Notes from my visit. The customer is a small builder of ocean survey gear, working to order for salvage services and survey contractors. They need a towed underwater vehicle that searches and maps the seabed down to 6,000 m. They expect to sell four a year, each to a different client with its own choice of instruments.

The ship's winch, depressor weight and tether exist. The tether is armoured, 17.3 mm thick, and brings 375 V DC, up to 600 W and one optical fibre. The vehicle has no propulsion. It surveys at 2 to 2.5 knots within 5° of level, and is towed at up to 4 knots. The tether may lead from anywhere ahead: either beam, straight down or straight up. Working pull with the ship's surge is 5 kN. If the vehicle snags, the coupling must part between 40 and 50 kN. The ship must also be able to free it by acoustic command. Once free it must rise with 10 to 30 kg of lift, float with its lifting point clear of the water, and be findable by day or night.

Instruments are bought: two side-scan arrays 1,200 mm long, a multibeam sonar whose receiver is 500 mm wide, a sub-bottom profiler, an inertial unit (260 mm diameter, 280 high) and a Doppler log (187 mm diameter, 275 high). The last two must stay aligned, yet be exchangeable.

The deck space takes 4.5 m long, 0.9 m wide and 1.4 m high. Dry mass is at most 1,200 kg. Recovery is by one hook, with half a tonne of sea still aboard and twice the weight for snatch. It stands on deck in the sun and rubs the ship's side. Electronics must be reachable from above, on deck. Dry spaces are proof-tested at 1.25 times working pressure.

They want to build it for under 130,000 dollars, instruments excluded.

The designer's answer:

**What the depth and the hook ask for**

At 6,000 m the sea presses with 61 MPa, so the proof test is at 76 MPa. I carry 1,050 kg for the dry vehicle. With 500 L of sea aboard, the snatch load is 2 × (1,050 + 512) × 9.81, or about 30.5 kN. At 4 knots (2.06 m/s) a hull 0.6 m wide and 0.85 m deep drags about ½ × 1,025 × 0.51 × 2.06² = 1.1 kN at a drag coefficient of 1. The 5 kN working pull covers that and the surge.

**A flooded hull with its lift on top**

A dry hull this size would need a massive wall, so the hull floods and only the electronics stay dry. The receiver lies across it and sets a 600 mm width.

Lift could come from glass spheres. A 432 mm sphere lifts about 25 kg. One row over 2.7 m gives about 150 kg, and two rows pass 0.9 m once covers and guards are added. Syntactic foam fills the bays instead: 708 L at 580 kg/m³ lifts 708 × 0.445 = 315 kg. Most of it sits above the beams, with housings, sonars and lead lower down, so the vehicle rights itself. The blocks are bought finished. Rubber springs under the tie rods' washers follow the foam as it shrinks.

Two 100 × 50 × 8 mm channels of 6061 aluminium run the length, welded through seven 20 mm ribs. They are sawn and drilled, and the ribs are laser-cut, so the frame needs no dies. Hung from the two middle ribs with the snatch load spread evenly, each beam sees 4.45 kN m. Over a modulus of 41.8 cm³ that is 106 MPa, against about 110 MPa of yield beside a weld. The keel tray helps, but the margin is thin.

**Level flight without controls**

Powered flaps would hold any attitude, but they need actuators and seals at 61 MPa. A fixed tail plane suits the narrow survey speed. A net lift of 22 kg acts 1.87 m behind the tow pitch pin, which gives 403 N m. The plane is 480 × 740 mm and set 12° nose down. At 2 knots and a lift coefficient of 0.6 it pushes down with 116 N at 3.53 m, or 409 N m. The balance drifts with speed, which the brief allows.

**Dry space at a price**

Two tubes hold the electronics, 200 and 177 mm across. They lie end to end, the larger on the keel tray and the smaller hung between the beams. Hoop stress at the seal seats, without counting on the caps' support, is 2p/(1 − k²): 279 MPa for the 200/150 mm tube and 342 MPa for the 177/142 mm one. Grade 2 titanium yields near 275 MPa and fails. High-strength titanium works and needs less care, but the cost limit decides for 7075-T6 aluminium, with about 495 MPa of yield. At proof pressure the worse tube reaches 426 MPa.

This alloy must never lie bare in the sea. Tubes and caps are turned, hard anodised and sealed, with a zinc anode on each blind cap. Each cap has two O-rings with back-up rings. Inside, a bent tray carries heat to the cap and, in the main housing, through gap pads to the tube.

**A coupling that follows the tether**

A shackle would follow the tether, but would load a weak link from any side. I use three pins. The link yaws 90° each way. The tongue pitches 50° down and 47.5° up, and the grip swivels as far again, which together reach 10° past straight down and 5° past straight up. With 45° each way, a tether leading straight down would land on its stop as soon as the nose rises, and at 4 knots it rises about 6.5°. The last pin is the weak link, and no pull from ahead pries on it. It has two 8.8 mm necks: 2 × 60.8 mm² × 365 MPa = 44.4 kN. A bowsprit carries the joint out, so that an upright tether clears the beacon's cage.

Yokes, link, grip and pins are 316 stainless, turned and milled. The tether's armour is broomed out and potted in a cone, which wedges under load. A bought cutter clamps on the cone's neck, and the positioning beacon fires it from its own battery.

**One hook for every instrument fit**

A fixed eye would hang level for one set of instruments only. The hanger slides 105 mm each way between two rails and bolts down in 35 mm steps. The bail's 30 mm trunnions carry 15.25 kN at about 15.7 mm: 92 MPa. Sprung balls hold the bail upright for the hook, with an estimated 5.5 N m against 3 N m of drag at 4 knots. A diagonal brace over each beam stops the lift ribs from bending about their thin direction when the hook pulls along the hull.

**Instruments that can be exchanged**

The inertial unit stands on a cradle and the Doppler log hangs under it. Two round dowels would need nearly perfect hole spacing in every bought unit. One dowel sets the place, and a diamond pin 208 mm away sets only the heading. The multibeam heads are located the same way.

**Skin and rubbing parts for four a year**

Moulded shells would never pay for their moulds. The deck covers and belly pans are ASA sheet bent hot. The nose and tail are formed over simple patterns, which asks for 1° of draft. ASA stands the sun and weighs little in water. Skids and side guards are routed polyethylene. One bolt locates each and the others sit in slots, because cold and pressure shorten it by about 7 mm a metre. The guards stand about 26 mm beyond the side-scan arrays. The fins' bolt heads would stand 17.5 mm beyond the guards, so each fin carries a 20 mm rubbing strip between its bolts. The strip is of the fin's own polyethylene, shrinks with it and needs no slots.

**Leads, assembly and service**

Most of the moulded 9 mm leads run in cleats under the beams, up to six a side. Two oil-filled junction boxes share a sprung compensator.

The frame is welded, drilled and painted first. Housings and sensors follow, and what hangs between the beams is set down on rest pins while its screws are started; then come leads, floats, skin, tail, hanger and the moving parts of the tow joint. For service, the rails, a deck cover with the fittings on it, and a float come off. The sonar housing then lifts out with its saddles. The main chassis draws aft once the multibeam processor and the navigation cradle are out.

**Check against the brief**

- 6,000 m and proof test: to be tested. The tubes have margin. The reliefs at the caps' spigots are the weak spot, at an estimated 390 MPa, or 400 beside a port, against about 400 for bar, and the first proof test may yield their skin. Thicker caps are needed, sized by a stress calculation. Only 10 mm lie between the two blind caps, and between the main housing and the multibeam processor, so these three must move apart and take room from the leads.
- Size: met, at 3.86 × 0.81 × 1.20 m with the coupling hanging, in a space of 4.5 × 0.9 × 1.4 m.
- Mass: met, with 1,050 kg allowed and about 1,014 kg estimated, under the limit of 1,200 kg.
- Hook load: missed by the beams, with 110 / 106 = 1.04 against yield where lifting asks for about 1.5. They need a channel of 4.45 kN m × 1.5 / 110 MPa = 61 cm³, or more once the real weights are summed, whose centre lies 95 mm ahead of the beams' middle, and then a test. In the same outline, 61 cm³ adds about 16 kg and takes 10 kg of lift, so trim lead must come out. It takes a 14 mm wall, which leaves 72 mm inside the channel where the gauge clamps need 80 mm, so what is fixed in there must be laid out again.
- Within 5° of level at 2 to 2.5 knots: to be tested; I estimate 4°. At 4 knots it tows about 6.5° nose up.
- Tether directions: met. The lower stops leave 10° past plumb, which covers the 6.5° nose up. Upward, 10° would lay the tether on the beacon's cage, so the upper stops leave 5°, enough for 4° nose down. There a taut tether clears the cage by about 5 mm, and a swinging one may touch its bars, which need a sleeve, or the bowsprit more length. Abeam, the link lands on its stop with nothing to spare.
- Parting load: to be tested straight ahead, missed in steep and sideways pulls; 44.4 kN by calculation. In a pull straight ahead the 25 mm pins see 22.2 kN × 22.4 mm / 1,507 mm³ = 330 MPa then, may bend, and are replaced afterwards. Straight up or down, the pull acts up to 136 mm ahead of the yaw pin: 44.4 kN × 136 mm = 6.0 kN m, which bends that pin before the link parts unless the hull turns into the pull. Straight abeam, 44.4 kN × 245 mm = 10.9 kN m pries at the bowsprit's foot and puts about 82 kN on each of two yoke screws, where A4-70 yields at 157 mm² × 450 MPa = 71 kN. If the hull is held fast and pulled at 45° or steeper, the beams bend before the link parts. I ask the buyer: may yaw pin, yoke screws and frame give way first there? If not, all three must be worked out for 50 kN, and get much heavier.
- Working pull: met against yield. At 5 kN abeam those two screws see 9 kN each of their 71 kN; straight up, the yaw pin sees 7.2 kN × 22.4 mm / 1,507 mm³ = 107 MPa, of about 205 MPa.
- Acoustic release: to be tested.
- Lift: to be weighed in water and trimmed. I estimate 22 kg, where 10 to 30 kg are asked, but 1% of the mass is 10 kg. The stronger beams leave about 12 kg, and the thicker caps less, until trim lead comes out. The deck only just clears still water, but the bail stands 197 mm above it. Strobe, radio and satellite beacons serve the search by day and night; their range in a swell is untested.
- Supply: met in survey, at an estimated 0.9 A × 375 V = 340 W. The converter's full output of 600 W would draw more than the tether brings, so its current limit is set to hold the input to 600 W / 375 V = 1.6 A, and the loads must not all peak together.
- Alignment and exchange: met by the pins, whose play lets each unit turn by about 0.1 mm / 208 mm = 0.03°; the offset is surveyed after fitting.
- Rubbing: met along the arrays by the guards, and at the tail by the fins' 20 mm strips, which stand 7.5 mm beyond the 12.5 mm bolt heads and make the vehicle 0.81 m wide.
- Sun on deck: met by the ASA skin; the orange polyethylene and acetal still need UV-stabilised grades named.
- Access from above: met, but the rails cross the cover seam and must come off first. The fuse and the bleed plugs lie under the floats.
- Cost: not costed, and to be priced against 130,000 dollars before release. Aluminium housings, sawn and laser-cut stock and the absence of moulds serve it.

Two more points remain. The housings need rinsing and regular looks at coating and anodes. With this instrument set the vehicle hangs level only at the hanger's foremost setting. A set heavier in the bow needs lead moved aft or the lift ribs moved forward, so balance, lift, supply and mounts must be worked out for each client.

The model below doesn't have the thicker caps, the housings moved apart, the stronger beams, or the cage's sleeve or longer bowsprit yet. They, the pricing and the buyer's answer hold up its release.

design.py (build123d, millimetres) builds the pieces and their assembly, and ends with product, the parts list, where each made piece names the folder of its shop programs. Its other words: bodies: what moves as one, the first standing still; joins: how the copies of a body hold; joints: a tree, each at 0 in the pose drawn; after: joints that move first; holds_by: the pair that keeps a setting, or hand, or load; lifts_off: kept on by its weight, or free to be pulled out; stops: copies that meet at the end of a range; followers: pushed along until they touch; cables: drawn only; order: each copy with the way it comes from, and how far; show: about six seconds of the product at work; comes_out: pulls right out; carries: the load of its use; yearly: how many are made in a year; spec: the ratings, loads, sizes and flows of such a product; balances: it walks, flies, swims or balances; tolerances: datums, sizes and fits that matter, by piece. Part 1 of 6:

FILE: design.py
"""Deep-tow survey vehicle for 6,000 m. x runs from nose to tail, -y is port, and the skids stand on z = 0."""

import math
from functools import cache
from typing import NamedTuple

from build123d import *


# ---------------------------------------------------------------- hull
HALF_WIDTH, DECK, SHOULDER = 300, 900, 40
BELLY, SKIN, COVER_SPLIT = 50, 6, 360  # the deck covers come down over the beams, so that lifting them bares every fixing there
SEAMS, SEAM_GAP = (550, 1700, 2925), 4
DECK_VENTS, DECK_VENT_D = (1110, 2300), 16
FAIRING_DRAFT, FAIRING_FULLNESS, FAIRING_BULGE = 1, 3, 120


class Fairing(NamedTuple):
    root: float
    tip: float
    side: float  # how far flanks, top and bottom have closed in at the tip
    top: float
    bottom: float
    corner: float


NOSE = Fairing(SEAMS[0] - SEAM_GAP / 2, -30, 190, 320, 230, 95)
TAIL = Fairing(SEAMS[2] + SEAM_GAP / 2, 3480, 130, 330, 360, 60)
TOW_OPENING, TOW_OPENING_R = (170, 190), 40
LEAD_HOLE_D, RING_HOLE_D, RING_Z, WINDOW_PLAY, COVER_PLAY = 34, 34, 500, 2, 4
# The hull drains through 0.25 m2 of ports in the pans' flanks, openings in their bottoms and holes in the fairings
FREEING_X, FREEING_Z, FREEING_L, FREEING_H, FREEING_R = (1580, 1820, 2100, 2370, 2640), 138, 190, 65, 20
BELLY_DRAINS, BELLY_DRAIN_W = ((-120, 120), (-120, 120), (0,), (0,), ()), 100  # their y at each port's station
DRAIN_D, FAIRING_DRAIN_X, FAIRING_DRAIN_Y = 60, (330, 3000), (-180, -60, 60, 180)
CUP_FLANGE_D, CUP_FLANGE_T, CUP_D, CUP_SINK, CUP_RECESS_D, CUP_FLOOR = 38, 2, 28, 8, 20, 5
DECK_CUPS, PAN_CUPS = (840, 400), (230, 125)  # heights
FAIRING_CUPS, FAIRING_CUP_Y, FAIRING_CUP_PLAY = (DECK_CUPS[0], PAN_CUPS[1]), 297.5, 1  # the upper cups locate the fairings, whose holes are marked off from the frame
FAIRING_SLIDE = (1.5, 5)  # the slots run on above and below the lower cups: sun lengthens a fairing by 1.4 between the rows, cold and pressure shorten it by 4.4
RUNNER_X, SKID_Y, SKID_W, SKID_RAMP = (570, 2900), 230, 60, 70
GUARD_Z, GUARD_W, GUARD_OUT = 325, 40, 80
RUNNER_LAND, RUNNER_FLOOR, RUNNER_BORE_D = 10, 26, 26  # blunt ends and bolt recesses of skids and guards
RUNNER_SLIDE = 11  # each way in the slots: cold and pressure shorten polyethylene by 7 mm a metre

# ---------------------------------------------------------------- tail
FIN_Y, FIN_T, FIN_TOP, FIN_FRONT, FIN_BACK, FIN_SWEEP = 370, 15, 1200, 3060, 3500, 17
FIN_KNEE, FIN_BOTTOM, FIN_CORNER, FIN_EDGE = 820, 490, 15, 5
FIN_SPARE_HOLES, FIN_SPARE_Z, FIN_SPARE_D = (3155, 3280), 1168, 14
PLANE_CHORD, PLANE_T, PLANE_EDGE, PLANE_ANGLE = 480, 20, 8, 12
PLANE_CENTRE, PLANE_BOLT_X = (3263, 1098), 195
BARREL_D, BARREL_IN = 20, 30
STRUT_Z, STRUT_D, STRUT_ROOT, STRUT_PLAY = (560, 750), 30, 268, 6
STRUT_SPIGOT_D, FIN_PLAY, FIN_SLIDE = 18, 0.2, 2.5  # one spigot locates a fin, and it shrinks along slots on the other three
FIN_GUARD, FIN_GUARD_AT, FIN_GUARD_SCREW_X, FIN_GUARD_FLOOR = (460, 150, 20), (3240, 655), 150, 5  # a rubbing strip between the fin screws, whose heads stand 12.5 off the fin

# ---------------------------------------------------------------- frame, all
RIBS, RIB_T = (670, 1445, 1955, 2790), 20
END_RIBS, TAIL_RIB = (390, 3070), 3300
END_RIB_HALF, END_RIB_Z, END_RIB_R = 287, (68, 887), 42  # leaves the fairings room to shrink
TAIL_RIB_Z, TAIL_RIB_R = (300, 838), 62
RIB_WINDOW_Z, RIB_WEB, RIB_WINDOW_R, RIB_RELIEF, WELD_GAP = (500, 780), 40, 40, 8, 0.5
BEAM_Y, BEAM_Z, BEAM_H, BEAM_W, BEAM_T = 168, 400, 100, 50, 8
BEAM_TOP, BEAM_BOTTOM, BEAM_TIP = BEAM_Z + BEAM_H / 2, BEAM_Z - BEAM_H / 2, BEAM_Y + BEAM_W
SHIM_T, SHIM_W, SHIM_BELOW, SHIM_ABOVE = 1, 25, 40, 48  # between a web and what is screwed to it; picked from 0.5 to 2 to suit the welded frame
BAY_HALF = BEAM_Y - SHIM_T
REST_PIN, REST_DROP = (8, 20), 36  # pins in the webs, on which whatever hangs between the beams is set down
REST_Z = BEAM_Z - REST_DROP + REST_PIN[0] / 2
# The junction boxes are screwed to the starboard beam only. To port they slide on shoulder screws, whose heads stand 3 off the web; a box shortens by 1.6 at depth.
SLIDE_SHOULDER, SLIDE_THREAD, SLIDE_HEAD = (8, 12), (6, 11), (13, 5.5, 4)  # ISO 7379
TOW_PLATE_X, TOW_PLATE_Z, TOW_WEB_L = 50, (330, 470), 80
BEAM_X = (TOW_PLATE_X + RIB_T, TAIL_RIB + RIB_T / 2)
KEEL_X, KEEL_Z, KEEL_T, KEEL_H, KEEL_BEND = (RIBS[0], 2935), 92, 8, 68, 12
FLOOR = KEEL_Z + KEEL_T
KEEL_HOLES, KEEL_HOLE_D = (1620, 1760, 2050), 110
STEM_W, STEM_T, STEM_BEND, STEM_TOP = 150, 15, 30, 855
SHELF_Z, SHELF_T, SHELF_W = 800, 15, 84
BRACE_W, BRACE_T, BRACE_Y, BRACE_FOOT, BRACE_ANGLE = 30, 10, 182, 480, 37  # a flat bar over each beam rises aft between the two ribs that carry the lift posts

# ---------------------------------------------------------------- floats, all
FLOAT_W, FLOAT_H, END_FLOAT_W, END_FLOAT_H, FLOAT_EDGE, FLOAT_GAP = 580, 440, 566, 432, 18, 6
FLOAT_X = [(a + RIB_T / 2 + FLOAT_GAP, b - RIB_T / 2 - FLOAT_GAP) for a, b in zip((END_RIBS[0], *RIBS), (*RIBS, END_RIBS[1]))]
TIE_Y, TIE_HOLE_D, TIE_RECESS_D, TIE_SEAT, TIE_L, TIE_TAIL = 197, 18, 56, 375, 450, 27
# A rubber spring under each tie rod's washer presses with 1.9 kN on deck, and with 1 kN when the foam has shrunk by 2.5; a float lifts 0.26 kN a rod at most.
TIE_SPRING, TIE_SPRING_FITTED, TIE_SPRING_BULGE = (13.5, 40, 32), 25, 45  # ISO 10069: bore, outside, free length
TIES = ((530,), (800, 1340), (1700,), (2080, 2660), (2930,))
POST_GROOVE_W, POST_GROOVE_DEEP = 48, 42
BRACE_SLOT_W, BRACE_SLOT_ABOVE = BRACE_T + 2 * FLOAT_GAP, 28  # the slots' roofs run this far over the lift braces' centre lines
FLOAT_INSERT = (12, 30)  # thread and depth of the two inserts for lifting eyes
TRIM_FLOAT_X, TRIM_FLOAT_SPAN, TRIM_FLOAT_W, TRIM_FLOAT_H, TRIM_TIE_L = 274, (90, 374), 524, 185, 520
TRIM_TAPER, TRIM_EDGE, RISER_AT, RISER_HOLE_D = (84, 40), 30, (165, -40), 40  # its front follows the nose, and the beacon's lead climbs through it
CHIN_FLOAT_X, CHIN_FLOAT, CHIN_TIE_L = 468, (124, 560, 265), 310
SIDE_FLOAT_X, SIDE_FLOAT_L, SHORT_FLOAT_X, SHORT_FLOAT_L = 1176, 460, 802, 224  # the side-scan leads pass between them
SIDE_FLOAT_T, SIDE_FLOAT_Z, SIDE_FLOAT_R = 72, (60, BEAM_BOTTOM + BEAM_T), 30
SIDE_SCREW_Z, SIDE_SCREW_IN, SIDE_SCREW_SEAT, SIDE_RECESS_D = 140, 60, 50, 28

# ---------------------------------------------------------------- lift fitting
LIFT_X, LIFT_Z = 1700, 942  # the hanger stands mid-rail; at its foremost setting it stands over the centre of gravity
RAIL_L, RAIL_H, RAIL_Y, RAIL_R, RAIL_PITCH, RAIL_HOLES = 600, 66, 168, 25, 70, 7
RAIL_T, PAD_T, PAD_OUT, PAD_IN = 20, 6, 17, 28
POST_W, POST_T, POST_FOOT, POST_BOLTS, POST_PLAY = 60, 20, 794, (820, 865), 0.5  # the forks under the deck
POST_Y = RAIL_Y - POST_T / 2
CHEEK_L, CHEEK_T, CHEEK_ABOVE, CHEEK_R, CHEEK_PLAY = 240, 20, 38, 10, 0.3
CHEEK_BELOW, CHEEK_Y = LIFT_Z - DECK - PAD_T, RAIL_Y - CHEEK_PLAY
HANGER_TRAVEL = (RIBS[2] - RIBS[1] - POST_W - CHEEK_L) / 2
TIE_BAR_W, TIE_BAR_T, TIE_BAR_SCREW_X = 60, 8, 20
BAR_D, BAR_FLAT, RUNNING_PLAY = 45, 16, 0.15  # the play allows for bushes that swell in water
TRUNNION_D, TRUNNION_FILLET = 30, 2  # 95 MPa of bending at twice the flooded weight
LUG_T, LUG_FOOT, LUG_KNEE, LUG_TOP, LUG_TIP_R, LUG_EYE_TOP, LUG_EYE_R = 20, (92, 136), 45, 155, 35, 122, 18
LUG_BEVEL = 6  # on both sides of each foot, for welds that are filled out to fillets on the bar's flat
STOP_PIN_D, STOP_PIN_L, STOP_PIN_X = 16, 45, 48
FRICTION_T, FRICTION_SQUEEZE = 5, 0.8
# Two sprung balls in the lug's feet drop into dimples in the cheeks and hold the bail upright with 5.5 N m; the drag at 4 knots is 3 N m
DETENT_R, DETENT_GAP, DIMPLE_D = 30, 0.5, 6.4
PLUNGER_D, PLUNGER_L, PLUNGER_FLATS, PLUNGER_BALL_D, PLUNGER_STROKE = 12, 26, (10, 5), 8, 2.5
BAIL_BUSH_D, BAIL_FLANGE_D, BUSH_L, BUSH_FLANGE_T = 34, 42, 21.5, 1.5
BAR_SHOULDER = CHEEK_Y - CHEEK_T - BUSH_FLANGE_T - FRICTION_T + FRICTION_SQUEEZE
BAR_END = CHEEK_Y - 2

# ---------------------------------------------------------------- tow joint, all
# The link yaws from abeam to abeam, and the grip swivels on the shear pin as far again as the tongue pitches, so that no pull from plumb down to upright pries on that pin.
YAW_RANGE, PITCH_DOWN, PITCH_UP = 90, 50, 47.5  # tongue and grip together reach 10 past plumb and 5 past upright, for a hull that tows nose up or nose down
GRIP_HANG = 90 - PITCH_DOWN  # the grip's angle below the tongue when the tether is slack
TONGUE_SWING, GRIP_SWING = (0, PITCH_DOWN + PITCH_UP), (GRIP_HANG - PITCH_DOWN, GRIP_HANG + PITCH_UP)
YAW_X, BOWSPRIT_W, BOWSPRIT_H, BOWSPRIT_ANODE_X = -195, 80, 120, 115  # the bowsprit carries the joint out until an upright tether clears the beacon's cage at every yaw
LINK_PITCH, LINK_W, LINK_NOSE, SEAT_EDGE, LINK_BUSH_D, LINK_FLANGE_D = 75, 70, 30, 1.5, 28, 35
YOKE_W, YOKE_GAP, YOKE_BACK, YOKE_BOLTS, TOW_PIN_D, PIN_HEAD_H, PIN_FLATS = 116, 73.6, 90, (18, 42), 25, 8, 27
YAW_FLOOR, STOP_FLOOR, ROCKER_R = LINK_W / 2, 25, 30  # from each pin to the floor of its fork, on which a flat lands at either end of the range
TONGUE_ROOT, TONGUE_T, SHEAR_AT, TONGUE_PLAY = 47, 25, 90, 0.2
SHEAR_D, SHEAR_PLAY, SHEAR_NECK_D, SHEAR_NECK_W = 16, 0.05, 8.8, 2
SHEAR_BUSH_D = 18  # the pin turns in a PTFE-lined bush, whose friction twists each neck with 15 MPa at 5 kN
SHEAR_END_PLAY, SHEAR_TAIL, SPLIT_HOLE_D = 0.3, 7, 4  # a split pin keeps it in, so that nothing stretches the necks
SPLIT_SINK, SPLIT_SHANK = 1.3, 13.6  # the split pin's eye is tapped into the hole's mouth, and its legs are bent over the far edge
GRIP_D, GRIP_FLATS, GRIP_MOUTH, GRIP_L, GRIP_OUTLET, GRIP_OUTLET_D = 64, 52, 26, 110, 51, 25
GRIP_THREAD, GRIP_THREAD_L, GRIP_ROOM = (54, 2), 32, 36
# The armour wires are broomed out in the cone and potted, so that the pull wedges them.
CONE_D, CONE_L, THROAT_D, THROAT_L, TETHER_D = 42, 90, 19, 14, 17.3
ARMOUR_SPIGOT, ARMOUR_GROOVE, ARMOUR_BARREL, ARMOUR_NECK_D, ARMOUR_NECK_L, SPANNER_HOLE = 30, (8, 51), 18, 36, 30, (8, 6)
# The release: on an acoustic command the positioning beacon fires a cutter from its battery, which frees the vehicle from tether and depressor.
CUTTER_D, CUTTER_L, CUTTER_BARREL, CUTTER_BLADE_Z, CUTTER_EAR, CUTTER_SLIT, CUTTER_LEAD_D = 56, 70, (30, 85), 50, 24, 2, 5
BOOT_L, BOOT_D, TETHER_PLAY, TETHER_OUT = 105, 46, 0.7, 2  # the tether is drawn only as far as the skids reach
TOW_SOCKET, TOW_SOCKET_D, TOW_SOCKET_SCREW_R = (130, 440), 56, 21
TOW_POST_L, TOW_POST_BORE = 70, 28  # brings the plug's sleeve out of the skin; the plug on the socket's own lead passes the bore

# ---------------------------------------------------------------- beacons
BEACON_AT, BEACON_ANGLE = (15, 877), 35
BEACON_HEAD_D, BEACON_HEAD_L, BEACON_BODY_D, BEACON_BODY_L = 156, 265, 79, 225
COLLAR_D, COLLAR_T, COLLAR_SLEEVE_D, COLLAR_L, COLLAR_BORE = 208, 30, 120, 175, 80
COLLAR_SCREW_R, COLLAR_SCREW_SINK, COLLAR_SET_ANGLE = 52, 27, 20
BEACON_GROOVE_W, BEACON_GROOVE_DEEP = 9, 2  # takes the tips of the collar's set screws
CAGE_ROD, CAGE_R, CAGE_BASE_T, CAGE_BASE_BORE, CAGE_HOOP_AT = 12, 92, 6, 160, 180
CAGE_LEG, CAGE_KNEE, CAGE_KNEE_R, CAGE_TIP_R = 238, 50, 40, 50
FOREDECK_X, FOREDECK_Y, SOCKET_D, SOCKET_TOP, RING_D, RING_H, RING_SCREW_R = 190, 200, 80, 915, 78, 22, 32
RECOVERY_D, RECOVERY_BELOW, RECOVERY_HEAD_D, RECOVERY_HEAD, LENS_D, LENS_H = 48, 220, 58, (8, 90), 40, 70
BRACKET_X, BRACKET, BRACKET_R, BRACKET_SCREW_Y, BRACKET_SINK = 705, (90, 150, 55), 10, 55, 25
SATELLITE_X, SATELLITE_BELOW, SATELLITE_DOME = 715, 140, 28
LINE_D, LINE_Y = 6, 33

# ---------------------------------------------------------------- housings and electronics, all


class Housing(NamedTuple):
    d: float
    bore: float  # the seal seats, H8
    room: float  # between the seats
    ports: tuple
    anode: float  # off the blind cap's axis, downward


UPPER_PORTS = tuple((x, 25) for x in (-51, -17, 17, 51))
# Both housings work at 6,000 m, and each is proof-tested at 76 MPa before its chassis goes in.
MAIN = Housing(200, 150, 148, (*UPPER_PORTS, (0, -40)), 50)
SONAR = Housing(177, 142, 140, (*UPPER_PORTS, (0, -40), (-36, -40), (36, -40)), -50)
TUBE_L, SEAT_L, SEAT_RAMP, CAP_T, SPIGOT_L, SPIGOT_PLAY = 565, 37, 7, 50, 34, 0.18  # the anodising takes up 0.1 of the play
CAP_RELIEF_R = 6  # a half-round relief where spigot meets flange; it is packed with silicone grease to keep the sea out
JACK_THREAD, JACK_RECESS_D, VALVE_HEAD = 15, 10.5, (17, 12)
CORD, GROOVE_DEEP, GROOVE_W, GROOVES, BACKUP_T = 3.5, 2.8, 5.8, (-15, -23.5), 1.3
# To change a board, lift the deck cover and the float over it. The sonar housing then comes up with its saddles; the main chassis draws straight
# aft once the multibeam processor and the navigation cradle are lifted off their rest pins. Two of a cap's own screws jack it off its seals.
MAIN_X, MAIN_Z, MAIN_SADDLES = 2005, 212, (1520, 1820)
SONAR_X, HUNG_Z, HUNG_SADDLES = 765, 340, (900, 1300, 2210, 2380)
SADDLE_T, SADDLE_RIM, SADDLE_EAR, SADDLE_EAR_T, SADDLE_GAP, SADDLE_BOLT, SADDLE_FOOT_Y, SADDLE_SIDE_Z = 30, 20, 47, 25, 1, 33, 90, 18
SADDLE_STEP, SADDLE_STEP_R = 20, 7
TRAY_L, TRAY_W, TRAY_T, TRAY_FLANGE, TRAY_DROP, TRAY_SCREW_Y, TRAY_WIRE_HOLES, TRAY_WIRE_D = 478, 130, 5, 32, 20, 40, ((245, -51), (245, 51), (445, 51), (33, 0)), 20
TRAY_BEND = 1.5 * TRAY_T
SHOE, SHOE_AT, SHOE_SCREW_Y, SHOE_SCREW_PITCH, HEAT_PAD = (170, 20, 25), (130, 61.5), 59, 60, (170, 20, 3)
GROMMET_BORE, GROMMET_D, GROMMET_BEAD_D, GROMMET_LIP = 15, 25, 21.2, 2
DISC_T, DISC_PLAY = 10, 1
BOARD, BOARD_T, BOARD_HOLES, BOARD_X, STANDOFF_L, STANDOFF_D = (160, 100), 1.6, (150, 90), (130, 340), 10, 4.2
POWER_PLUGS = {"J1": (66, -33), "J2": (66, -11), "J3": (66, 11), "J4": (-66, -33), "J5": (-66, -11), "J6": (-66, 11), "J7": (-66, 33)}
TRIGGER_PLUGS = {"J1": (-66, 6), "J2": (66, 25), "J3": (-66, -18), "J4": (-66, 28), "J5": (66, -20), "J7": (-66, -39)}
CHANNEL_PLUGS = {"J1": (-66, -25), "J2": (-66, 25), "J3": (66, 25)}
MODULE, MODULE_EAR, MODULE_EAR_T, MODULE_X = (104, 76, 28), 12, 3, (109, 249, 389)
FUSE, FUSE_X, FUSE_FOOT, FUSE_SCREW_Y, FUSE_TERMINAL_Y = (16, 40, 16), 228, 3.5, 25, 14
EARTH_AT, EARTH_TAG_T, EARTH_TAG_L, EARTH_BARREL_D = (26, 56), 0.75, 11, 3.3
JUNCTION, JUNCTION_ROOM, JUNCTION_R, JUNCTION_PORT_Z = (150, 2 * BAY_HALF, 64), (100, 250, 49), 12, 27
JUNCTION_X, JUNCTION_SCREW_X, JUNCTION_FRONT, JUNCTION_BACK, JUNCTION_HOSE_Y = (365, 1635), 52, (-40, 40), (-80, 0, 80), -40
LID_W, LID_T, LID_SCREWS, LID_SEAL_OUT, LID_GROOVE = 305, 10, (63, (-140, -47, 47, 140)), 5, (5, 2.7)
# The boxes' 2.3 L of oil grow by 65 mL on a hot deck and shrink by 130 mL at depth; a sprung piston takes both up at 0.5 bar over the sea.
# It hangs outside the keel tray, behind a freeing port in the port flank, where its level is read and the boxes are pumped empty of air and filled.
COMPENSATOR_X, COMPENSATOR_D, COMPENSATOR_L, COMPENSATOR_FOOT, COMPENSATOR_SCREW_X, COMPENSATOR_PORT_X = 1785, 70, 200, (300, 40, 6), 138, 35
LEVEL_SLOT, FILL_BOSS, FILL_COUPLING = (100, 10, 8), (20, 22), (14, 32)
NIPPLE_HEX, NIPPLE_L, NIPPLE_SHANK = (17, 6), 20, 10
STRIP, STRIP_FOOT, STRIP_POLES, STRIP_PITCH, STRIP_SCREW_Y = (22, 200, 16), 4, 16, 11, 94
SOCKET_HEX, SOCKET_NOSE, SOCKET_SHANK, PLUG_L = (22, 10), (18, 16), (16, 20), 70  # M16 x 1.5 wet-mate bulkhead, M18 x 1.5 sleeve
LEAD_D, LEAD_BEND, WIRE_D, WIRE_BEND, LEAK_PROBE, LEAK_PROBE_IN = 9, 29, 3, 10, (24, 8, 6), 9
LANE_Y, LANE_Z, LANE_DIP, LANE_RAMP = (177.5, 187, 196.5), (345, 335.5), 305, 58
CLEAT_X, CLEAT_T, CLEAT_H, CLEAT_Y, CLEAT_NOTCH, CLEAT_SCREW_Y = (880, 1140, 1390, 1660, 2040, 2440, 2720), 20, 30, (BEAM_Y, BEAM_TIP), (172.5, 201.5, 19.5), 210

# ---------------------------------------------------------------- sonars and sensors, all
ARRAY_L, ARRAY_H, ARRAY_Z, ARRAY_OUT, ARRAY_TILT, ARRAY_FLANGE, ARRAY_BOLT_Z, ARRAY_LEAD_X = 1200, 84, 230, 45, 15, (140, 10), 56, 930
TRANSMITTER, TRANSMITTER_X, TRANSMITTER_SCREWS, TRANSMITTER_PORT = (450, 120, 170), 925, (165, 75), (125, 140)
RECEIVER, RECEIVER_FACE, RECEIVER_SCREWS, RECEIVER_PORT_Y = (110, 500, 110), (100, 390, 8), (238, (105, 150)), 187
PROJECTOR_AT, PROJECTOR_D, PROJECTOR_H, PROJECTOR_FLANGE_D, PROJECTOR_SCREW_R, MOUNT_T = (1300, 92), 140, 170, 180, 81, 6
MOUNT_SLEEVE, MOUNT_SQUEEZE = (6.4, 10, 22), 1  # bore, outside, length: it passes through the flange, which it leaves between two layers of rubber
MOUNT_BUSH = (13, 18, 11)  # shank, flange, shank's length
HYDROPHONE, HYDROPHONE_AT, HYDROPHONE_SCREW_X = (400, 56, 70), (2300, 135), 213
LUG_H = 12  # the flanges by which the transducers stand on the keel tray
DOWEL, DOWEL_PLAY, TRANSMITTER_DOWEL_X, RECEIVER_DOWEL_Z = (6, 30), 0.05, 130, 128  # one for each multibeam head, and one through log, cradle and inertial unit
DIAMOND_D, DIAMOND_LAND, DIAMOND_ANGLE, DIAMOND_L = 5.9, 1, 30, 11  # each end of the diamond pin opposite each dowel: over its lands, their width, the flats' slope, length
DIAMOND_PRESS, DIAMOND_LEAD, DIAMOND_TIP, DOWEL_MOUTH = 0.03, 0.5, 0.6, 7  # its round middle's oversize and lead-in, its tips' chamfer, and the countersink of the pins' holes
DOWEL_POSITION = 0.2  # the zone in which the drill jig holds each pin hole of a multibeam head
PROCESSOR_X, PROCESSOR_L, PROCESSOR_CAP_T, PROCESSOR_PORTS = 2065, 400, 32, tuple((x, 35) for x in (-45, 0, 45))
NAV_X, LOG_D, LOG_H, LOG_FLANGE_D, LOG_SCREW_R, LOG_PORT_Z = 2620, 187, 275, 226, 104, 200
INS_D, INS_H, INS_BASE, INS_SCREW, INS_PORT_Z = 260, 280, (270, 12), 118, 85
CRADLE_L, CRADLE_T, CRADLE_H, CRADLE_BEND, CRADLE_SCREW_X, CRADLE_Z = 270, 10, 100, 20, 100, BELLY + LOG_H
CRADLE_EAR, CRADLE_PLAY = 17, 0.5
INS_POCKET, INS_VENT_D = ((330, 70), (280, 172)), 18  # the vent lets the air out of the pocket's roof as the hull floods
ALTIMETER_X, ALTIMETER_D, ALTIMETER_H, ALTIMETER_FLANGE_D, ALTIMETER_SCREW_R = 2865, 76, 108.5, 110, 47
GAUGE_X, GAUGE_D, GAUGE_L, GAUGE_CLAMPS, CLAMP, CLAMP_SCREW_Z = 1000, 49, 228, (1050, 1190), (80, 60), 33
PROBE_AT, PROBE_OUT, PROBE_L, PROBE_FLANGE, PROBE_FLANGE_SCREW_X = (820, -135), 35, 150, (104, 56), 40  # its head stands out of the belly into the stream
ANODE_X, ANODE = (1500, 2860), (70, 25, 14, 8)  # diameter, thickness, recess, screw
WEIGHT, WEIGHT_X, WEIGHT_STACK = (160, 70, 25), 3185, 2  # on the beams' webs under the tail plane
KEEL_WEIGHT_X, KEEL_WEIGHT_Y = (1090, 1620), 140  # and singly on the keel tray, beside the housings

# ---------------------------------------------------------------- screws
PITCH = {3: 0.5, 4: 0.7, 5: 0.8, 6: 1, 8: 1.25, 10: 1.5, 12: 1.75, 16: 2}
CLEARANCE = {3: 3.4, 4: 4.5, 5: 5.5, 6: 6.6, 8: 9, 10: 11, 12: 13.5, 16: 17}
CAP_HEAD = {3: (5.5, 2.5), 4: (7, 3), 5: (8.5, 4), 6: (10, 5), 8: (13, 6), 10: (16, 8), 12: (18, 10), 16: (24, 14)}  # ISO 4762: head, key
HEXAGON = {10: (16, 6.4, 8.4), 12: (18, 7.5, 10.8), 16: (24, 10, 14.8)}  # across flats, bolt head, nut
WASHER = {6: (6.4, 12, 1.6), 8: (8.4, 16, 1.6), 10: (10.5, 20, 2), 12: (13, 24, 2.5), 16: (17, 30, 3)}  # ISO 7089
LARGE_WASHER = {6: (6.4, 18, 1.6), 8: (8.4, 24, 2), 10: (10.5, 30, 2.5)}  # ISO 7093
TIE_WASHER = (13, 50, 3)
DRILL_POINT = 118

SIDES = (-1, 1)
UP, DOWN, AFT, AHEAD = (0, 0, 1), (0, 0, -1), (1, 0, 0), (-1, 0, 0)
ON_BASE, ON_TOP = (Align.CENTER, Align.CENTER, Align.MIN), (Align.CENTER, Align.CENTER, Align.MAX)
FROM_BELOW = (Align.CENTER, Align.MIN)


class Drilling(NamedTuple):
    at: tuple
    along: tuple
    d: float
    depth: float
    through: bool = True
    pitch: float = 0  # tapped: d is the thread and depth its length
    reamed: bool = False
    countersink: float = 0


def clear(at, along, screw, depth):
    return Drilling(at, along, CLEARANCE[screw], depth)


def tapped(at, along, d, depth, through=False, pitch=0):
    return Drilling(at, along, d, depth, through, pitch or PITCH[d])


def dowel_hole(at, along, depth):
    return Drilling(at, along, DOWEL[0], depth, reamed=True, countersink=DOWEL_MOUTH)


def seat(at, toward, across=None):
    """A place whose z axis points the way given by toward."""
    return Plane(origin=at, x_dir=across, z_dir=toward).location


def heads(place, holes, grip=0):
    """Where screws' heads bear, grip before the mouths of these holes."""
    return [place * seat(Vector(h.at) - Vector(h.along) * grip, -Vector(h.along)) for h in holes]


def polar(radius, angles):
    return [(radius * math.cos(math.radians(a)), radius * math.sin(math.radians(a))) for a in angles]


def drill(holes):
    """Drills and taps the piece that is being built."""
    for kind in dict.fromkeys(h[2:] for h in holes):
        hole = Drilling(None, None, *kind)
        mouths = [seat(h.at, h.along) for h in holes if h[2:] == kind]
        core, deep = round(hole.d - hole.pitch, 1), hole.depth + 3 * hole.pitch
        outline = [(0, 0), (hole.d, 0)]
        if hole.countersink:
            outline = [(0, 0), (hole.countersink, 0), (hole.d, (hole.countersink - hole.d) / 2)]
        outline.append((hole.d, hole.depth))
        if hole.through:
            outline.append((0, hole.depth))
        else:
            outline += [(core, hole.depth), (core, deep)] * bool(hole.pitch)
            outline.append((0, deep + core / 2 / math.tan(math.radians(DRILL_POINT / 2))))
        with BuildPart(mode=Mode.PRIVATE) as bit:
            revolve(half_section(outline), Axis.Z)
        with Locations(*mouths):
            add(bit.part, mode=Mode.SUBTRACT)


def half_section(outline):
    """The sketch of a turned piece from its (diameter, z) corners."""
    with BuildSketch(Plane.XZ) as half:
        Polygon(*[(d / 2, z) for d, z in outline], align=None)
    return half.sketch


def groove_section(z, width, d):
    return half_section([(d, z), (d + 30, z), (d + 30, z + width), (d, z + width)])


def cove_section(z, width, d):
    """A groove with a half-round bottom."""
    with BuildSketch(Plane.XZ) as cove:
        with Locations((d / 2, z)):
            SlotOverall(5 * width, width, align=(Align.MIN, Align.MIN))
    return cove.sketch


def corners(edges_or_sketch, test):
    return [v for v in edges_or_sketch.vertices() if test(v)]


# ================================================================ frame
WINDOW_HALF = BEAM_TIP + WELD_GAP
RIB_HALF = HALF_WIDTH - SKIN
TIE_STATIONS = [TRIM_FLOAT_X, CHIN_FLOAT_X, *(x for bay in TIES for x in bay)]


def web_screws(stations, heights=(0,)):
    return [clear((x, BEAM_T, z), (0, -1, 0), 8, BEAM_T) for x in stations for z in heights]


JUNCTION_STATIONS, CRADLE_STATIONS = [x + s * JUNCTION_SCREW_X for x in JUNCTION_X for s in SIDES], [NAV_X + s * CRADLE_SCREW_X for s in SIDES]
JUNCTION_WEB = web_screws(JUNCTION_STATIONS)
SADDLE_WEB = web_screws(HUNG_SADDLES, (-SADDLE_SIDE_Z, SADDLE_SIDE_Z))
CRADLE_WEB = web_screws(CRADLE_STATIONS)
REST_STATIONS = [*JUNCTION_STATIONS, *HUNG_SADDLES, *[NAV_X + s * ((CRADLE_L + REST_PIN[0]) / 2 + CRADLE_PLAY) for s in SIDES]]
REST_WEB = [Drilling((x, BEAM_T, s * REST_DROP), (0, -1, 0), REST_PIN[0], BEAM_T) for x in REST_STATIONS for s in SIDES]
CLAMP_WEB = [tapped((x, BEAM_T, s * CLAMP_SCREW_Z), (0, -1, 0), 6, BEAM_T, True) for x in GAUGE_CLAMPS for s in SIDES]
ANODE_WEB = [tapped((x, BEAM_T, 0), (0, -1, 0), 8, BEAM_T, True) for x in ANODE_X]
WEIGHT_WEB = [tapped((WEIGHT_X + s * WEIGHT[0] / 4, BEAM_T, 0), (0, -1, 0), 8, BEAM_T, True) for s in SIDES]
BEAM_HOLES = [
    *JUNCTION_WEB, *SADDLE_WEB, *CRADLE_WEB, *REST_WEB, *CLAMP_WEB, *ANODE_WEB, *WEIGHT_WEB,
    *[clear((x, TIE_Y - BEAM_Y, s * BEAM_H / 2), (0, 0, -s), 12, BEAM_T) for x in TIE_STATIONS for s in SIDES],
    *[tapped((x, CLEAT_SCREW_Y - BEAM_Y, s * BEAM_H / 2), (0, 0, -s), 6, BEAM_T, True) for x in CLEAT_X for s in SIDES],
]


@cache
def make_main_beam():
    """Both flanges are drilled alike, so that one beam serves either side."""
    with BuildPart() as beam:
        with BuildSketch(Plane.YZ.offset(BEAM_X[0])):
            Rectangle(BEAM_W, BEAM_H, align=(Align.MIN, Align.CENTER))
            with Locations((BEAM_T, 0)):
                Rectangle(BEAM_W, BEAM_H - 2 * BEAM_T, align=(Align.MIN, Align.CENTER), mode=Mode.SUBTRACT)
        extrude(amount=BEAM_X[1] - BEAM_X[0])
        drill(BEAM_HOLES)
    return beam.part


@cache
def make_web_shim():
    """Slotted, so that it drops in over its screws."""
    with BuildPart() as shim:
        with BuildSketch():
            with Locations((0, -SHIM_BELOW)):
                RectangleRounded(SHIM_W, SHIM_BELOW + SHIM_ABOVE, 3, align=FROM_BELOW)
                SlotCenterToCenter(2 * (SHIM_BELOW + SADDLE_SIDE_Z), CLEARANCE[8], rotation=90, mode=Mode.SUBTRACT)
        extrude(amount=SHIM_T)
    return shim.part


def rib_profile(half, low, high, corner, bay_floor, notches):
    """A rib's outline, less the bay that takes beams and keel tray, two windows, and notches (height, width, floor) in its edges."""
    with BuildSketch(Plane.YZ.offset(-RIB_T / 2)) as profile:
        with Locations((0, low)):
            RectangleRounded(2 * half, high - low, corner, align=FROM_BELOW)
        with BuildSketch(mode=Mode.SUBTRACT) as bay:
            with Locations((0, bay_floor)):
                Rectangle(2 * WINDOW_HALF, BEAM_TOP - bay_floor, align=FROM_BELOW)
            fillet(bay.vertices().group_by(Axis.Y)[0], min(KEEL_BEND + KEEL_T, BEAM_BOTTOM - bay_floor))
            with Locations(*[(s * WINDOW_HALF, BEAM_TOP) for s in SIDES]):
                Circle(RIB_RELIEF)
        window = min(half - SADDLE_EAR, WINDOW_HALF) - RIB_WEB / 2
        with Locations(*[(s * (window + RIB_WEB) / 2, RIB_WINDOW_Z[0]) for s in SIDES]):
            RectangleRounded(window, RIB_WINDOW_Z[1] - RIB_WINDOW_Z[0], RIB_WINDOW_R, align=FROM_BELOW, mode=Mode.SUBTRACT)
        for z, width, floor in notches:
            with Locations(*[(s * (floor + width / 2), z) for s in SIDES]):
                RectangleRounded(width, width, 2, mode=Mode.SUBTRACT)
    return profile.sketch


def edge_holes(half, heights, d, depth):
    return [tapped((0, s * half, z), (0, -s, 0), d, depth) for s in SIDES for z in heights]


CUP_NOTCH = CUP_D + 6
RIB_CUPS = edge_holes(RIB_HALF - CUP_SINK, (*DECK_CUPS, *PAN_CUPS), 8, 22)
RIB_ARRAY = edge_holes(RIB_HALF, (ARRAY_Z - ARRAY_BOLT_Z, ARRAY_Z + ARRAY_BOLT_Z), 10, 24)
RIB_GUARD = edge_holes(RIB_HALF, (GUARD_Z,), 10, 26)
RIB_RING = edge_holes(RIB_HALF, (RING_Z,), 10, 20)
RIB_SKID = [tapped((0, s * SKID_Y, BELLY + SKIN), UP, 10, 26) for s in SIDES]
RIB_BRACKET = [tapped((0, s * BRACKET_SCREW_Y, DECK - SKIN), DOWN, 6, 16) for s in SIDES]
RIB_RECEIVER = [clear((RIB_T / 2, s * RECEIVER_SCREWS[0], z), AHEAD, 8, RIB_T) for s in SIDES for z in RECEIVER_SCREWS[1]]
RIB_DOWELS = [dowel_hole((-RIB_T / 2, s * RECEIVER_SCREWS[0], RECEIVER_DOWEL_Z), AFT, RIB_T) for s in SIDES]
RIB_POST = [clear((-RIB_T / 2, s * POST_Y, z), AFT, 10, RIB_T) for s in SIDES for z in POST_BOLTS]
RIB_HOLES = [*RIB_CUPS, *RIB_ARRAY, *RIB_GUARD, *RIB_RING, *RIB_SKID, *RIB_BRACKET, *RIB_RECEIVER, *RIB_DOWELS, *RIB_POST]
END_RIB_CUPS = edge_holes(FAIRING_CUP_Y - SKIN - CUP_SINK, FAIRING_CUPS, 8, 22)
STRUT_HOLES = edge_holes(STRUT_ROOT, STRUT_Z, 10, 26)


@cache
def make_rib():
    notches = [(z, CUP_NOTCH, RIB_HALF - CUP_SINK) for z in (*DECK_CUPS, *PAN_CUPS)]
    with BuildPart() as rib:
        extrude(rib_profile(RIB_HALF, BELLY + SKIN, DECK - SKIN, SHOULDER - SKIN, KEEL_Z, notches), RIB_T, AFT)
        drill(RIB_HOLES)
    return rib.part


@cache
def make_end_rib():
    notches = [(z, CUP_NOTCH, FAIRING_CUP_Y - SKIN - CUP_SINK) for z in FAIRING_CUPS] + [(z, STRUT_D + 6, STRUT_ROOT) for z in STRUT_Z]
    with BuildPart() as rib:
        extrude(rib_profile(END_RIB_HALF, *END_RIB_Z, END_RIB_R, FLOOR, notches), RIB_T, AFT)
        drill([*END_RIB_CUPS, *STRUT_HOLES])
    return rib.part


@cache
def make_tail_rib():
    with BuildPart() as rib:
        extrude(rib_profile(STRUT_ROOT, *TAIL_RIB_Z, TAIL_RIB_R, BEAM_BOTTOM - KEEL_BEND, []), RIB_T, AFT)
        drill(STRUT_HOLES)
    return rib.part


def fore_windows():
    """Openings for the multibeam transmitter, the projectors and the sound velocity probe."""
    with BuildSketch() as windows:
        with Locations((TRANSMITTER_X, 0)):
            RectangleRounded(TRANSMITTER[0] + 2 * WINDOW_PLAY, TRANSMITTER[1] + 2 * WINDOW_PLAY, 10)
        with Locations(*[(PROJECTOR_AT[0], s * PROJECTOR_AT[1]) for s in SIDES]):
            Circle(PROJECTOR_D / 2 + WINDOW_PLAY)
        with Locations(PROBE_AT):
            Circle(GAUGE_D / 2 + WINDOW_PLAY)
    return windows.sketch


def aft_windows():
    """Openings for the hydrophones, the Doppler log and the altimeter."""
    with BuildSketch() as windows:
        with Locations(*[(HYDROPHONE_AT[0], s * HYDROPHONE_AT[1]) for s in SIDES]):
            RectangleRounded(HYDROPHONE[0] + 2 * WINDOW_PLAY, HYDROPHONE[1] + 2 * WINDOW_PLAY, 10)
        with Locations((NAV_X, 0)):
            Circle(LOG_D / 2 + WINDOW_PLAY)
        with Locations((ALTIMETER_X, 0)):
            Circle(ALTIMETER_D / 2 + WINDOW_PLAY)
    return windows.sketch


def keel_windows():
    with BuildSketch() as windows:
        add([fore_windows(), aft_windows()])
        with Locations(*[(x, 0) for x in KEEL_HOLES]):
            Circle(KEEL_HOLE_D / 2)
    return windows.sketch


def channel(width, height, wall, bend):
    """The section of a bent channel that stands on its back."""
    with BuildSketch() as section:
        RectangleRounded(width, 3 * height, bend + wall, align=FROM_BELOW)
        with Locations((0, wall)):
            RectangleRounded(width - 2 * wall, 3 * height, bend, align=FROM_BELOW, mode=Mode.SUBTRACT)
        Rectangle(2 * width, height, align=FROM_BELOW, mode=Mode.INTERSECT)
    return section.sketch


def floor_holes(points, d):
    return [tapped((x, y, KEEL_T), DOWN, d, KEEL_T, True) for x, y in points]


PROJECTOR_SCREWS, ALTIMETER_SCREWS = polar(PROJECTOR_SCREW_R, (30, 150, 270)), polar(ALTIMETER_SCREW_R, (0, 120, 240))
TRANSMITTER_LUGS = [(a * TRANSMITTER_SCREWS[0], b * TRANSMITTER_SCREWS[1]) for a in SIDES for b in SIDES]
TRANSMITTER_DOWELS = [(s * TRANSMITTER_DOWEL_X, s * TRANSMITTER_SCREWS[1]) for s in SIDES]
SIDE_FLOATS = [(SIDE_FLOAT_X, SIDE_FLOAT_L), (SHORT_FLOAT_X, SHORT_FLOAT_L)]
SIDE_STATIONS = [x + s * (length / 2 - SIDE_SCREW_IN) for x, length in SIDE_FLOATS for s in SIDES]
KEEL_TRANSMITTER = floor_holes([(TRANSMITTER_X + x, y) for x, y in TRANSMITTER_LUGS], 8)
KEEL_PROJECTOR = floor_holes([(PROJECTOR_AT[0] + x, s * (PROJECTOR_AT[1] + y)) for s in SIDES for x, y in PROJECTOR_SCREWS], 6)
KEEL_HYDROPHONE = floor_holes([(HYDROPHONE_AT[0] + a * HYDROPHONE_SCREW_X, s * HYDROPHONE_AT[1]) for s in SIDES for a in SIDES], 8)
KEEL_ALTIMETER = floor_holes([(ALTIMETER_X + x, y) for x, y in ALTIMETER_SCREWS], 6)
KEEL_SADDLE = [clear((x, s * SADDLE_FOOT_Y, 0), UP, 10, KEEL_T) for x in MAIN_SADDLES for s in SIDES]
KEEL_PROBE = floor_holes([(PROBE_AT[0] + s * PROBE_FLANGE_SCREW_X, PROBE_AT[1]) for s in SIDES], 6)
KEEL_COMPENSATOR = [tapped((COMPENSATOR_X + s * COMPENSATOR_SCREW_X, -BEAM_TIP, FREEING_Z - KEEL_Z), (0, 1, 0), 6, KEEL_T, True) for s in SIDES]
KEEL_DOWELS = [dowel_hole((TRANSMITTER_X + x, y, KEEL_T), DOWN, KEEL_T) for x, y in TRANSMITTER_DOWELS]
KEEL_FLOATS = [tapped((x, s * BEAM_TIP, SIDE_SCREW_Z - KEEL_Z), (0, -s, 0), 8, KEEL_T, True) for s in SIDES for x in SIDE_STATIONS]
KEEL_WEIGHTS = [(x, s * KEEL_WEIGHT_Y) for x in KEEL_WEIGHT_X for s in SIDES]
KEEL_WEIGHT_HOLES = floor_holes([(x + s * WEIGHT[0] / 4, y) for x, y in KEEL_WEIGHTS for s in SIDES], 8)
KEEL_DRILLED = [*KEEL_TRANSMITTER, *KEEL_PROJECTOR, *KEEL_HYDROPHONE, *KEEL_ALTIMETER, *KEEL_SADDLE, *KEEL_PROBE, *KEEL_COMPENSATOR, *KEEL_DOWELS, *KEEL_FLOATS, *KEEL_WEIGHT_HOLES]


@cache
def make_keel_tray():
    with BuildPart() as tray:
        extrude(Plane.YZ.offset(KEEL_X[0]) * channel(2 * BEAM_TIP, KEEL_H, KEEL_T, KEEL_BEND), KEEL_X[1] - KEEL_X[0], AFT)
        extrude(keel_windows(), KEEL_T, UP, mode=Mode.SUBTRACT)
        drill(KEEL_DRILLED)
    return tray.part


TOW_PLATE_BOLTS = [clear((RIB_T, a * YOKE_BOLTS[0], BEAM_Z + b * YOKE_BOLTS[1]), AHEAD, 16, RIB_T) for a in SIDES for b in SIDES]
TOW_SOCKET_SCREWS = polar(TOW_SOCKET_SCREW_R, (0, 180))
TOW_PLATE_SOCKET = [tapped((0, TOW_SOCKET[0] + y, TOW_SOCKET[1] + z), AFT, 6, RIB_T, True) for y, z in TOW_SOCKET_SCREWS]

TOW_PLATE_HOLES = [*TOW_PLATE_BOLTS, *TOW_PLATE_SOCKET]


@cache
def make_tow_plate():
    with BuildPart() as plate:
        with BuildSketch(Plane.YZ):
            with Locations((0, TOW_PLATE_Z[0])):
                RectangleRounded(2 * BEAM_TIP, TOW_PLATE_Z[1] - TOW_PLATE_Z[0], 15, align=FROM_BELOW)
            with Locations(TOW_SOCKET):
                Circle(TOW_POST_BORE / 2, mode=Mode.SUBTRACT)
        extrude(amount=RIB_T)
        drill(TOW_PLATE_HOLES)
    return plate.part


@cache
def make_tow_web():
    """Lies behind the tow plate and takes the tether's pull out to the beams."""
    with BuildPart() as web:
        with BuildSketch() as outline:
            Rectangle(TOW_WEB_L, 2 * BEAM_Y, align=(Align.MIN, Align.CENTER))
            chamfer(outline.vertices().group_by(Axis.X)[0], 10)
        extrude(amount=RIB_T / 2, both=True)
    return web.part


BEACON_WAY = Vector(-math.cos(math.radians(BEACON_ANGLE)), 0, math.sin(math.radians(BEACON_ANGLE)))
BEACON = seat((BEACON_AT[0], 0, BEACON_AT[1]), BEACON_WAY, (0, 1, 0))
COLLAR_SEAT = BEACON.position - BEACON_WAY * COLLAR_L
COLLAR_SCREWS = polar(COLLAR_SCREW_R, (45, 135, 225, 315))
STEM_FRONT, STEM_SLOPE = TOW_PLATE_X + (RIB_T - STEM_T) / 2, math.tan(math.radians(BEACON_ANGLE))
STEM_LINE = [  # its outer face, from the tow plate to the bow rib
    (STEM_FRONT, TOW_PLATE_Z[1]), (STEM_FRONT, COLLAR_SEAT.Z - (COLLAR_SEAT.X - STEM_FRONT) / STEM_SLOPE),
    (COLLAR_SEAT.X + (STEM_TOP - COLLAR_SEAT.Z) * STEM_SLOPE, STEM_TOP), (END_RIBS[0] - RIB_T / 2, STEM_TOP),
]
STEM_BORE = COLLAR_BORE + 2
STEM_HOLES = [tapped(tuple((BEACON * Pos(x, y, -COLLAR_L)).position), tuple(-BEACON_WAY), 8, STEM_T, True) for x, y in COLLAR_SCREWS]


@cache
def make_stem():
    with BuildPart() as stem:
        with BuildSketch(Plane.XZ):
            with BuildLine():
                FilletPolyline(*STEM_LINE, radius=STEM_BEND + STEM_T)
                offset(amount=STEM_T, side=Side.RIGHT)
            make_face()
        extrude(amount=STEM_W / 2, both=True)
        drill([*STEM_HOLES, Drilling(tuple(COLLAR_SEAT), tuple(-BEACON_WAY), STEM_BORE, STEM_T)])
    return stem.part


RING_SCREWS = polar(RING_SCREW_R, (0, 180))
SHELF_HOLES = [tapped((x, y, 0), DOWN, 6, SHELF_T, True) for x, y in RING_SCREWS]


@cache
def make_beacon_shelf():
    with BuildPart() as shelf:
        with BuildSketch():
            Rectangle(END_RIBS[0] - RIB_T / 2 - FOREDECK_X, SHELF_W, align=(Align.MIN, Align.CENTER))
            Circle(SHELF_W / 2)
            Circle(RECOVERY_D / 2 + 1, mode=Mode.SUBTRACT)
        extrude(amount=-SHELF_T)
        drill(SHELF_HOLES)
    return shelf.part


BRACE_SPAN, BRACE_SLOPE = RIBS[2] - RIBS[1] - RIB_T, math.tan(math.radians(BRACE_ANGLE))
BRACE_L = BRACE_SPAN / math.cos(math.radians(BRACE_ANGLE))


@cache
def make_lift_brace():
    """Keeps the lift ribs upright when the hook pulls fore or aft, as it does whenever the vehicle hangs out of level."""
    half = BRACE_W / 2
    mitre = half * BRACE_SLOPE
    with BuildPart() as brace:
        with BuildSketch():
            Polygon((-mitre, -half), (BRACE_L - mitre, -half), (BRACE_L + mitre, half), (mitre, half), align=None)
        extrude(amount=BRACE_T / 2, both=True)
    return brace.part


# ================================================================ bought: floats
def tie_points(bay):
    """The tie rods of a bay's float, from the float's middle."""
    return [(x - sum(FLOAT_X[bay]) / 2, s * TIE_Y) for x in TIES[bay] for s in SIDES]


def float_block(bay, width, height, grooved_ends=()):
    length = FLOAT_X[bay][1] - FLOAT_X[bay][0]
    with BuildPart(mode=Mode.PRIVATE) as block:
        Box(length, width, height, align=ON_BASE)
        chamfer(block.edges().filter_by(Axis.X).group_by(Axis.Z)[-1], FLOAT_EDGE)
        with Locations(*[(x, y, TIE_SEAT) for x, y in tie_points(bay)]):
            Cylinder(TIE_RECESS_D / 2, height, align=ON_BASE, mode=Mode.SUBTRACT)
        with Locations(*tie_points(bay)):
            Hole(TIE_HOLE_D / 2)
        drill([tapped((s * length / 4, 0, height), DOWN, *FLOAT_INSERT) for s in SIDES])
        for end in grooved_ends:  # room for the lift posts and their bolts
            with BuildSketch():
                with Locations(*[(end * length / 2, s * POST_Y) for s in SIDES]):
                    Rectangle(2 * POST_GROOVE_DEEP, POST_GROOVE_W)
            extrude(amount=height, mode=Mode.SUBTRACT)
    return block.part


@cache
def make_end_float():
    return float_block(0, END_FLOAT_W, END_FLOAT_H)


SATELLITE_WELL = (SATELLITE_X - sum(FLOAT_X[1]) / 2, RECOVERY_D + 4, SATELLITE_BELOW - BRACKET[2])  # place, diameter, depth


def satellite_well():
    """Takes the satellite beacon's foot, and is open to the front."""
    with BuildSketch(Plane.XY.offset(FLOAT_H)) as well:
        with Locations((SATELLITE_WELL[0] - SATELLITE_WELL[1] / 2, 0)):
            SlotCenterToCenter(SATELLITE_WELL[1], SATELLITE_WELL[1])
    return well.sketch


@cache
def make_fore_float():
    with BuildPart() as block:
        add(float_block(1, FLOAT_W, FLOAT_H, (1,)))
        extrude(satellite_well(), SATELLITE_WELL[2], DOWN, mode=Mode.SUBTRACT)
    return block.part


@cache
def make_middle_float():
    """Slotted from below, so that it drops over the lift braces."""
    half, low = BRACE_SPAN / 2, BRACE_FOOT + BRACE_SLOT_ABOVE - BEAM_TOP
    with BuildPart() as block:
        add(float_block(2, FLOAT_W, FLOAT_H, SIDES))
        with BuildSketch(*[Plane.XZ.offset(s * BRACE_Y) for s in SIDES]):
            Polygon((-half, 0), (half, 0), (half, low + BRACE_SPAN * BRACE_SLOPE), (-half, low), align=None)
        extrude(amount=BRACE_SLOT_W / 2, both=True, mode=Mode.SUBTRACT)
    return block.part


INS_POCKET_X = NAV_X - sum(FLOAT_X[3]) / 2


@cache
def make_aft_float():
    with BuildPart() as block:
        add(float_block(3, FLOAT_W, FLOAT_H, (-1,)))
        with Locations((INS_POCKET_X, 0, 0)):
            for d, depth in INS_POCKET:
                Cylinder(d / 2, depth, align=ON_BASE, mode=Mode.SUBTRACT)
            Hole(INS_VENT_D / 2)
    return block.part


def sprung_ties(height):
    """Bores the float that is being built for two tie rods, and sinks their springs in its top."""
    with Locations(*[(0, s * TIE_Y, height) for s in SIDES]):
        CounterBoreHole(TIE_HOLE_D / 2, TIE_RECESS_D / 2, TIE_SPRING_FITTED)


@cache
def make_trim_float():
    """Built about its tie rods; the lower one is the upper one turned over."""
    (front, back), half = (x - TRIM_FLOAT_X for x in TRIM_FLOAT_SPAN), TRIM_FLOAT_W / 2
    side = [(back, half), (front + TRIM_TAPER[0], half), (front, half - TRIM_TAPER[1])]
    with BuildPart() as block:
        with BuildSketch():
            Polygon(*side, *[(x, -y) for x, y in side[::-1]], align=None)
        extrude(amount=TRIM_FLOAT_H)
        chamfer(block.edges().group_by(Axis.Z)[-1].sort_by(Axis.X)[:-1], TRIM_EDGE)
        with Locations((RISER_AT[0] - TRIM_FLOAT_X, RISER_AT[1])):
            Hole(RISER_HOLE_D / 2)
        sprung_ties(TRIM_FLOAT_H)
    return block.part


@cache
def make_chin_float():
    with BuildPart() as block:
        Box(*CHIN_FLOAT, align=ON_BASE)
        sprung_ties(CHIN_FLOAT[2])
    return block.part


@cache
def make_tie_spring():
    """As it is fitted, squeezed and bulging."""
    bore, outside, _ = TIE_SPRING
    with BuildPart() as spring:
        with BuildSketch(Plane.XZ):
            with BuildLine():
                Polyline((outside / 2, 0), (bore / 2, 0), (bore / 2, TIE_SPRING_FITTED), (outside / 2, TIE_SPRING_FITTED))
                ThreePointArc((outside / 2, 0), (TIE_SPRING_BULGE / 2, TIE_SPRING_FITTED / 2), (outside / 2, TIE_SPRING_FITTED))
            make_face()
        revolve(axis=Axis.Z)
    return spring.part


@cache
def make_side_float(length):
    """Lies against the keel tray's flange and the beam's tip, at y = 0, and follows the belly pan's bend."""
    screws = [(s * (length / 2 - SIDE_SCREW_IN), SIDE_SCREW_Z) for s in SIDES]
    with BuildPart() as slab:
        with BuildSketch(Plane.YZ) as section:
            with Locations((0, SIDE_FLOAT_Z[0])):
                Rectangle(SIDE_FLOAT_T, SIDE_FLOAT_Z[1] - SIDE_FLOAT_Z[0], align=(Align.MIN, Align.MIN))
            fillet(corners(section, lambda v: v.X > 0 and v.Y < SIDE_SCREW_Z), SIDE_FLOAT_R)
        extrude(amount=length / 2, both=True)
        with Locations(*[seat((x, SIDE_FLOAT_T, z), (0, 1, 0)) for x, z in screws]):
            CounterBoreHole(CLEARANCE[10] / 2, SIDE_RECESS_D / 2, SIDE_FLOAT_T - SIDE_SCREW_SEAT)
    return slab.part


# ================================================================ covers and fairings
def fairing_station(form, turn):
    """x, half width, bottom, top and corner radius, a quarter turn from root to tip."""
    along = math.sin(turn) ** (2 / FAIRING_FULLNESS)
    closed = 1 - max(math.cos(turn), 0) ** (2 / FAIRING_FULLNESS)
    run = (form.tip - form.root) * along
    lean = abs(run) * math.tan(math.radians(FAIRING_DRAFT))
    corner = SHOULDER + (form.corner - SHOULDER) * along ** 2 + FAIRING_BULGE * closed * (1 - closed)
    return form.root + run, HALF_WIDTH - lean - form.side * closed, BELLY + lean + form.bottom * closed, DECK - lean - form.top * closed, corner


@cache
def fairing_body(form, wall=0):
    """The fairing as a solid, lofted through sections at even steps along its crown; with a wall, the room inside."""
    fine = [fairing_station(form, k * math.pi / 4000) for k in range(2001)]
    run = [0]
    for a, b in zip(fine, fine[1:]):
        run.append(run[-1] + math.hypot(b[0] - a[0], b[3] - a[3]))
    way = math.copysign(1, form.tip - form.root)
    with BuildPart(mode=Mode.PRIVATE) as body:
        for k in range(21):
            i = min(range(len(run)), key=lambda i: abs(run[i] - run[-1] * k / 20.4))
            (x, half, low, high, corner), after = fine[i], fine[i + 1]
            slope = math.atan2((half - after[1] + high - after[3]) / 2, abs(after[0] - x))
            inset = wall * math.cos(slope)
            with BuildSketch(Plane.YZ.offset(x - way * (wall * math.sin(slope) if k else bool(wall)))):
                with Locations((0, (low + high) / 2)):
                    RectangleRounded(2 * (half - inset), high - low - 2 * inset, corner - inset)
        loft()
    return body.part


def flank_holes(x, heights, d):
    return [Drilling((x, s * HALF_WIDTH, z), (0, -s, 0), d, 50) for s in SIDES for z in heights]


def bottom_drains(x):
    return [Drilling((x, y, BELLY), UP, DRAIN_D, 30) for y in FAIRING_DRAIN_Y]


def cup_slot(x):
    """For a fairing's lower cups, seen from the side."""
    above, below = FAIRING_SLIDE
    with BuildSketch(Plane.XZ) as slot:
        with Locations((x, FAIRING_CUPS[1] + (above - below) / 2)):
            SlotCenterToCenter(above + below, CUP_D + FAIRING_CUP_PLAY, rotation=90)
    return slot.sketch


COLLAR_OPENING = Drilling(tuple(BEACON.position), tuple(-BEACON_WAY), COLLAR_SLEEVE_D + COVER_PLAY, COLLAR_L)
NOSE_HOLES = [
    *flank_holes(END_RIBS[0], FAIRING_CUPS[:1], CUP_D + FAIRING_CUP_PLAY), *bottom_drains(FAIRING_DRAIN_X[0]),
    *[Drilling((FOREDECK_X, s * FOREDECK_Y, DECK), DOWN, SOCKET_D + COVER_PLAY, 100) for s in SIDES],
    Drilling((NOSE.tip, *TOW_SOCKET), AFT, TOW_SOCKET_D + 2 * COVER_PLAY, 30),
]
TAIL_HOLES = [
    *flank_holes(END_RIBS[1], FAIRING_CUPS[:1], CUP_D + FAIRING_CUP_PLAY), *bottom_drains(FAIRING_DRAIN_X[1]),
    *[hole for x in (END_RIBS[1], TAIL_RIB) for hole in flank_holes(x, STRUT_Z, STRUT_D + STRUT_PLAY)],
    *[Drilling((TAIL.tip, s * STRUT_ROOT / 4, (BELLY + TAIL.bottom + DECK - TAIL.top) / 2), AHEAD, DRAIN_D, 20) for s in SIDES],  # drains
]


def tow_opening():
    with BuildSketch(Plane.YZ.offset(NOSE.tip)) as opening:
        with Locations((0, BEAM_Z)):
            RectangleRounded(*TOW_OPENING, TOW_OPENING_R)
    return opening.sketch


@cache
def make_nose_fairing():
    with BuildPart() as nose:
        add(fairing_body(NOSE))
        add(fairing_body(NOSE, SKIN), mode=Mode.SUBTRACT)
        extrude(tow_opening(), 30, AFT, mode=Mode.SUBTRACT)
        extrude(cup_slot(END_RIBS[0]), HALF_WIDTH, both=True, mode=Mode.SUBTRACT)
        drill([COLLAR_OPENING, *NOSE_HOLES])
    return nose.part
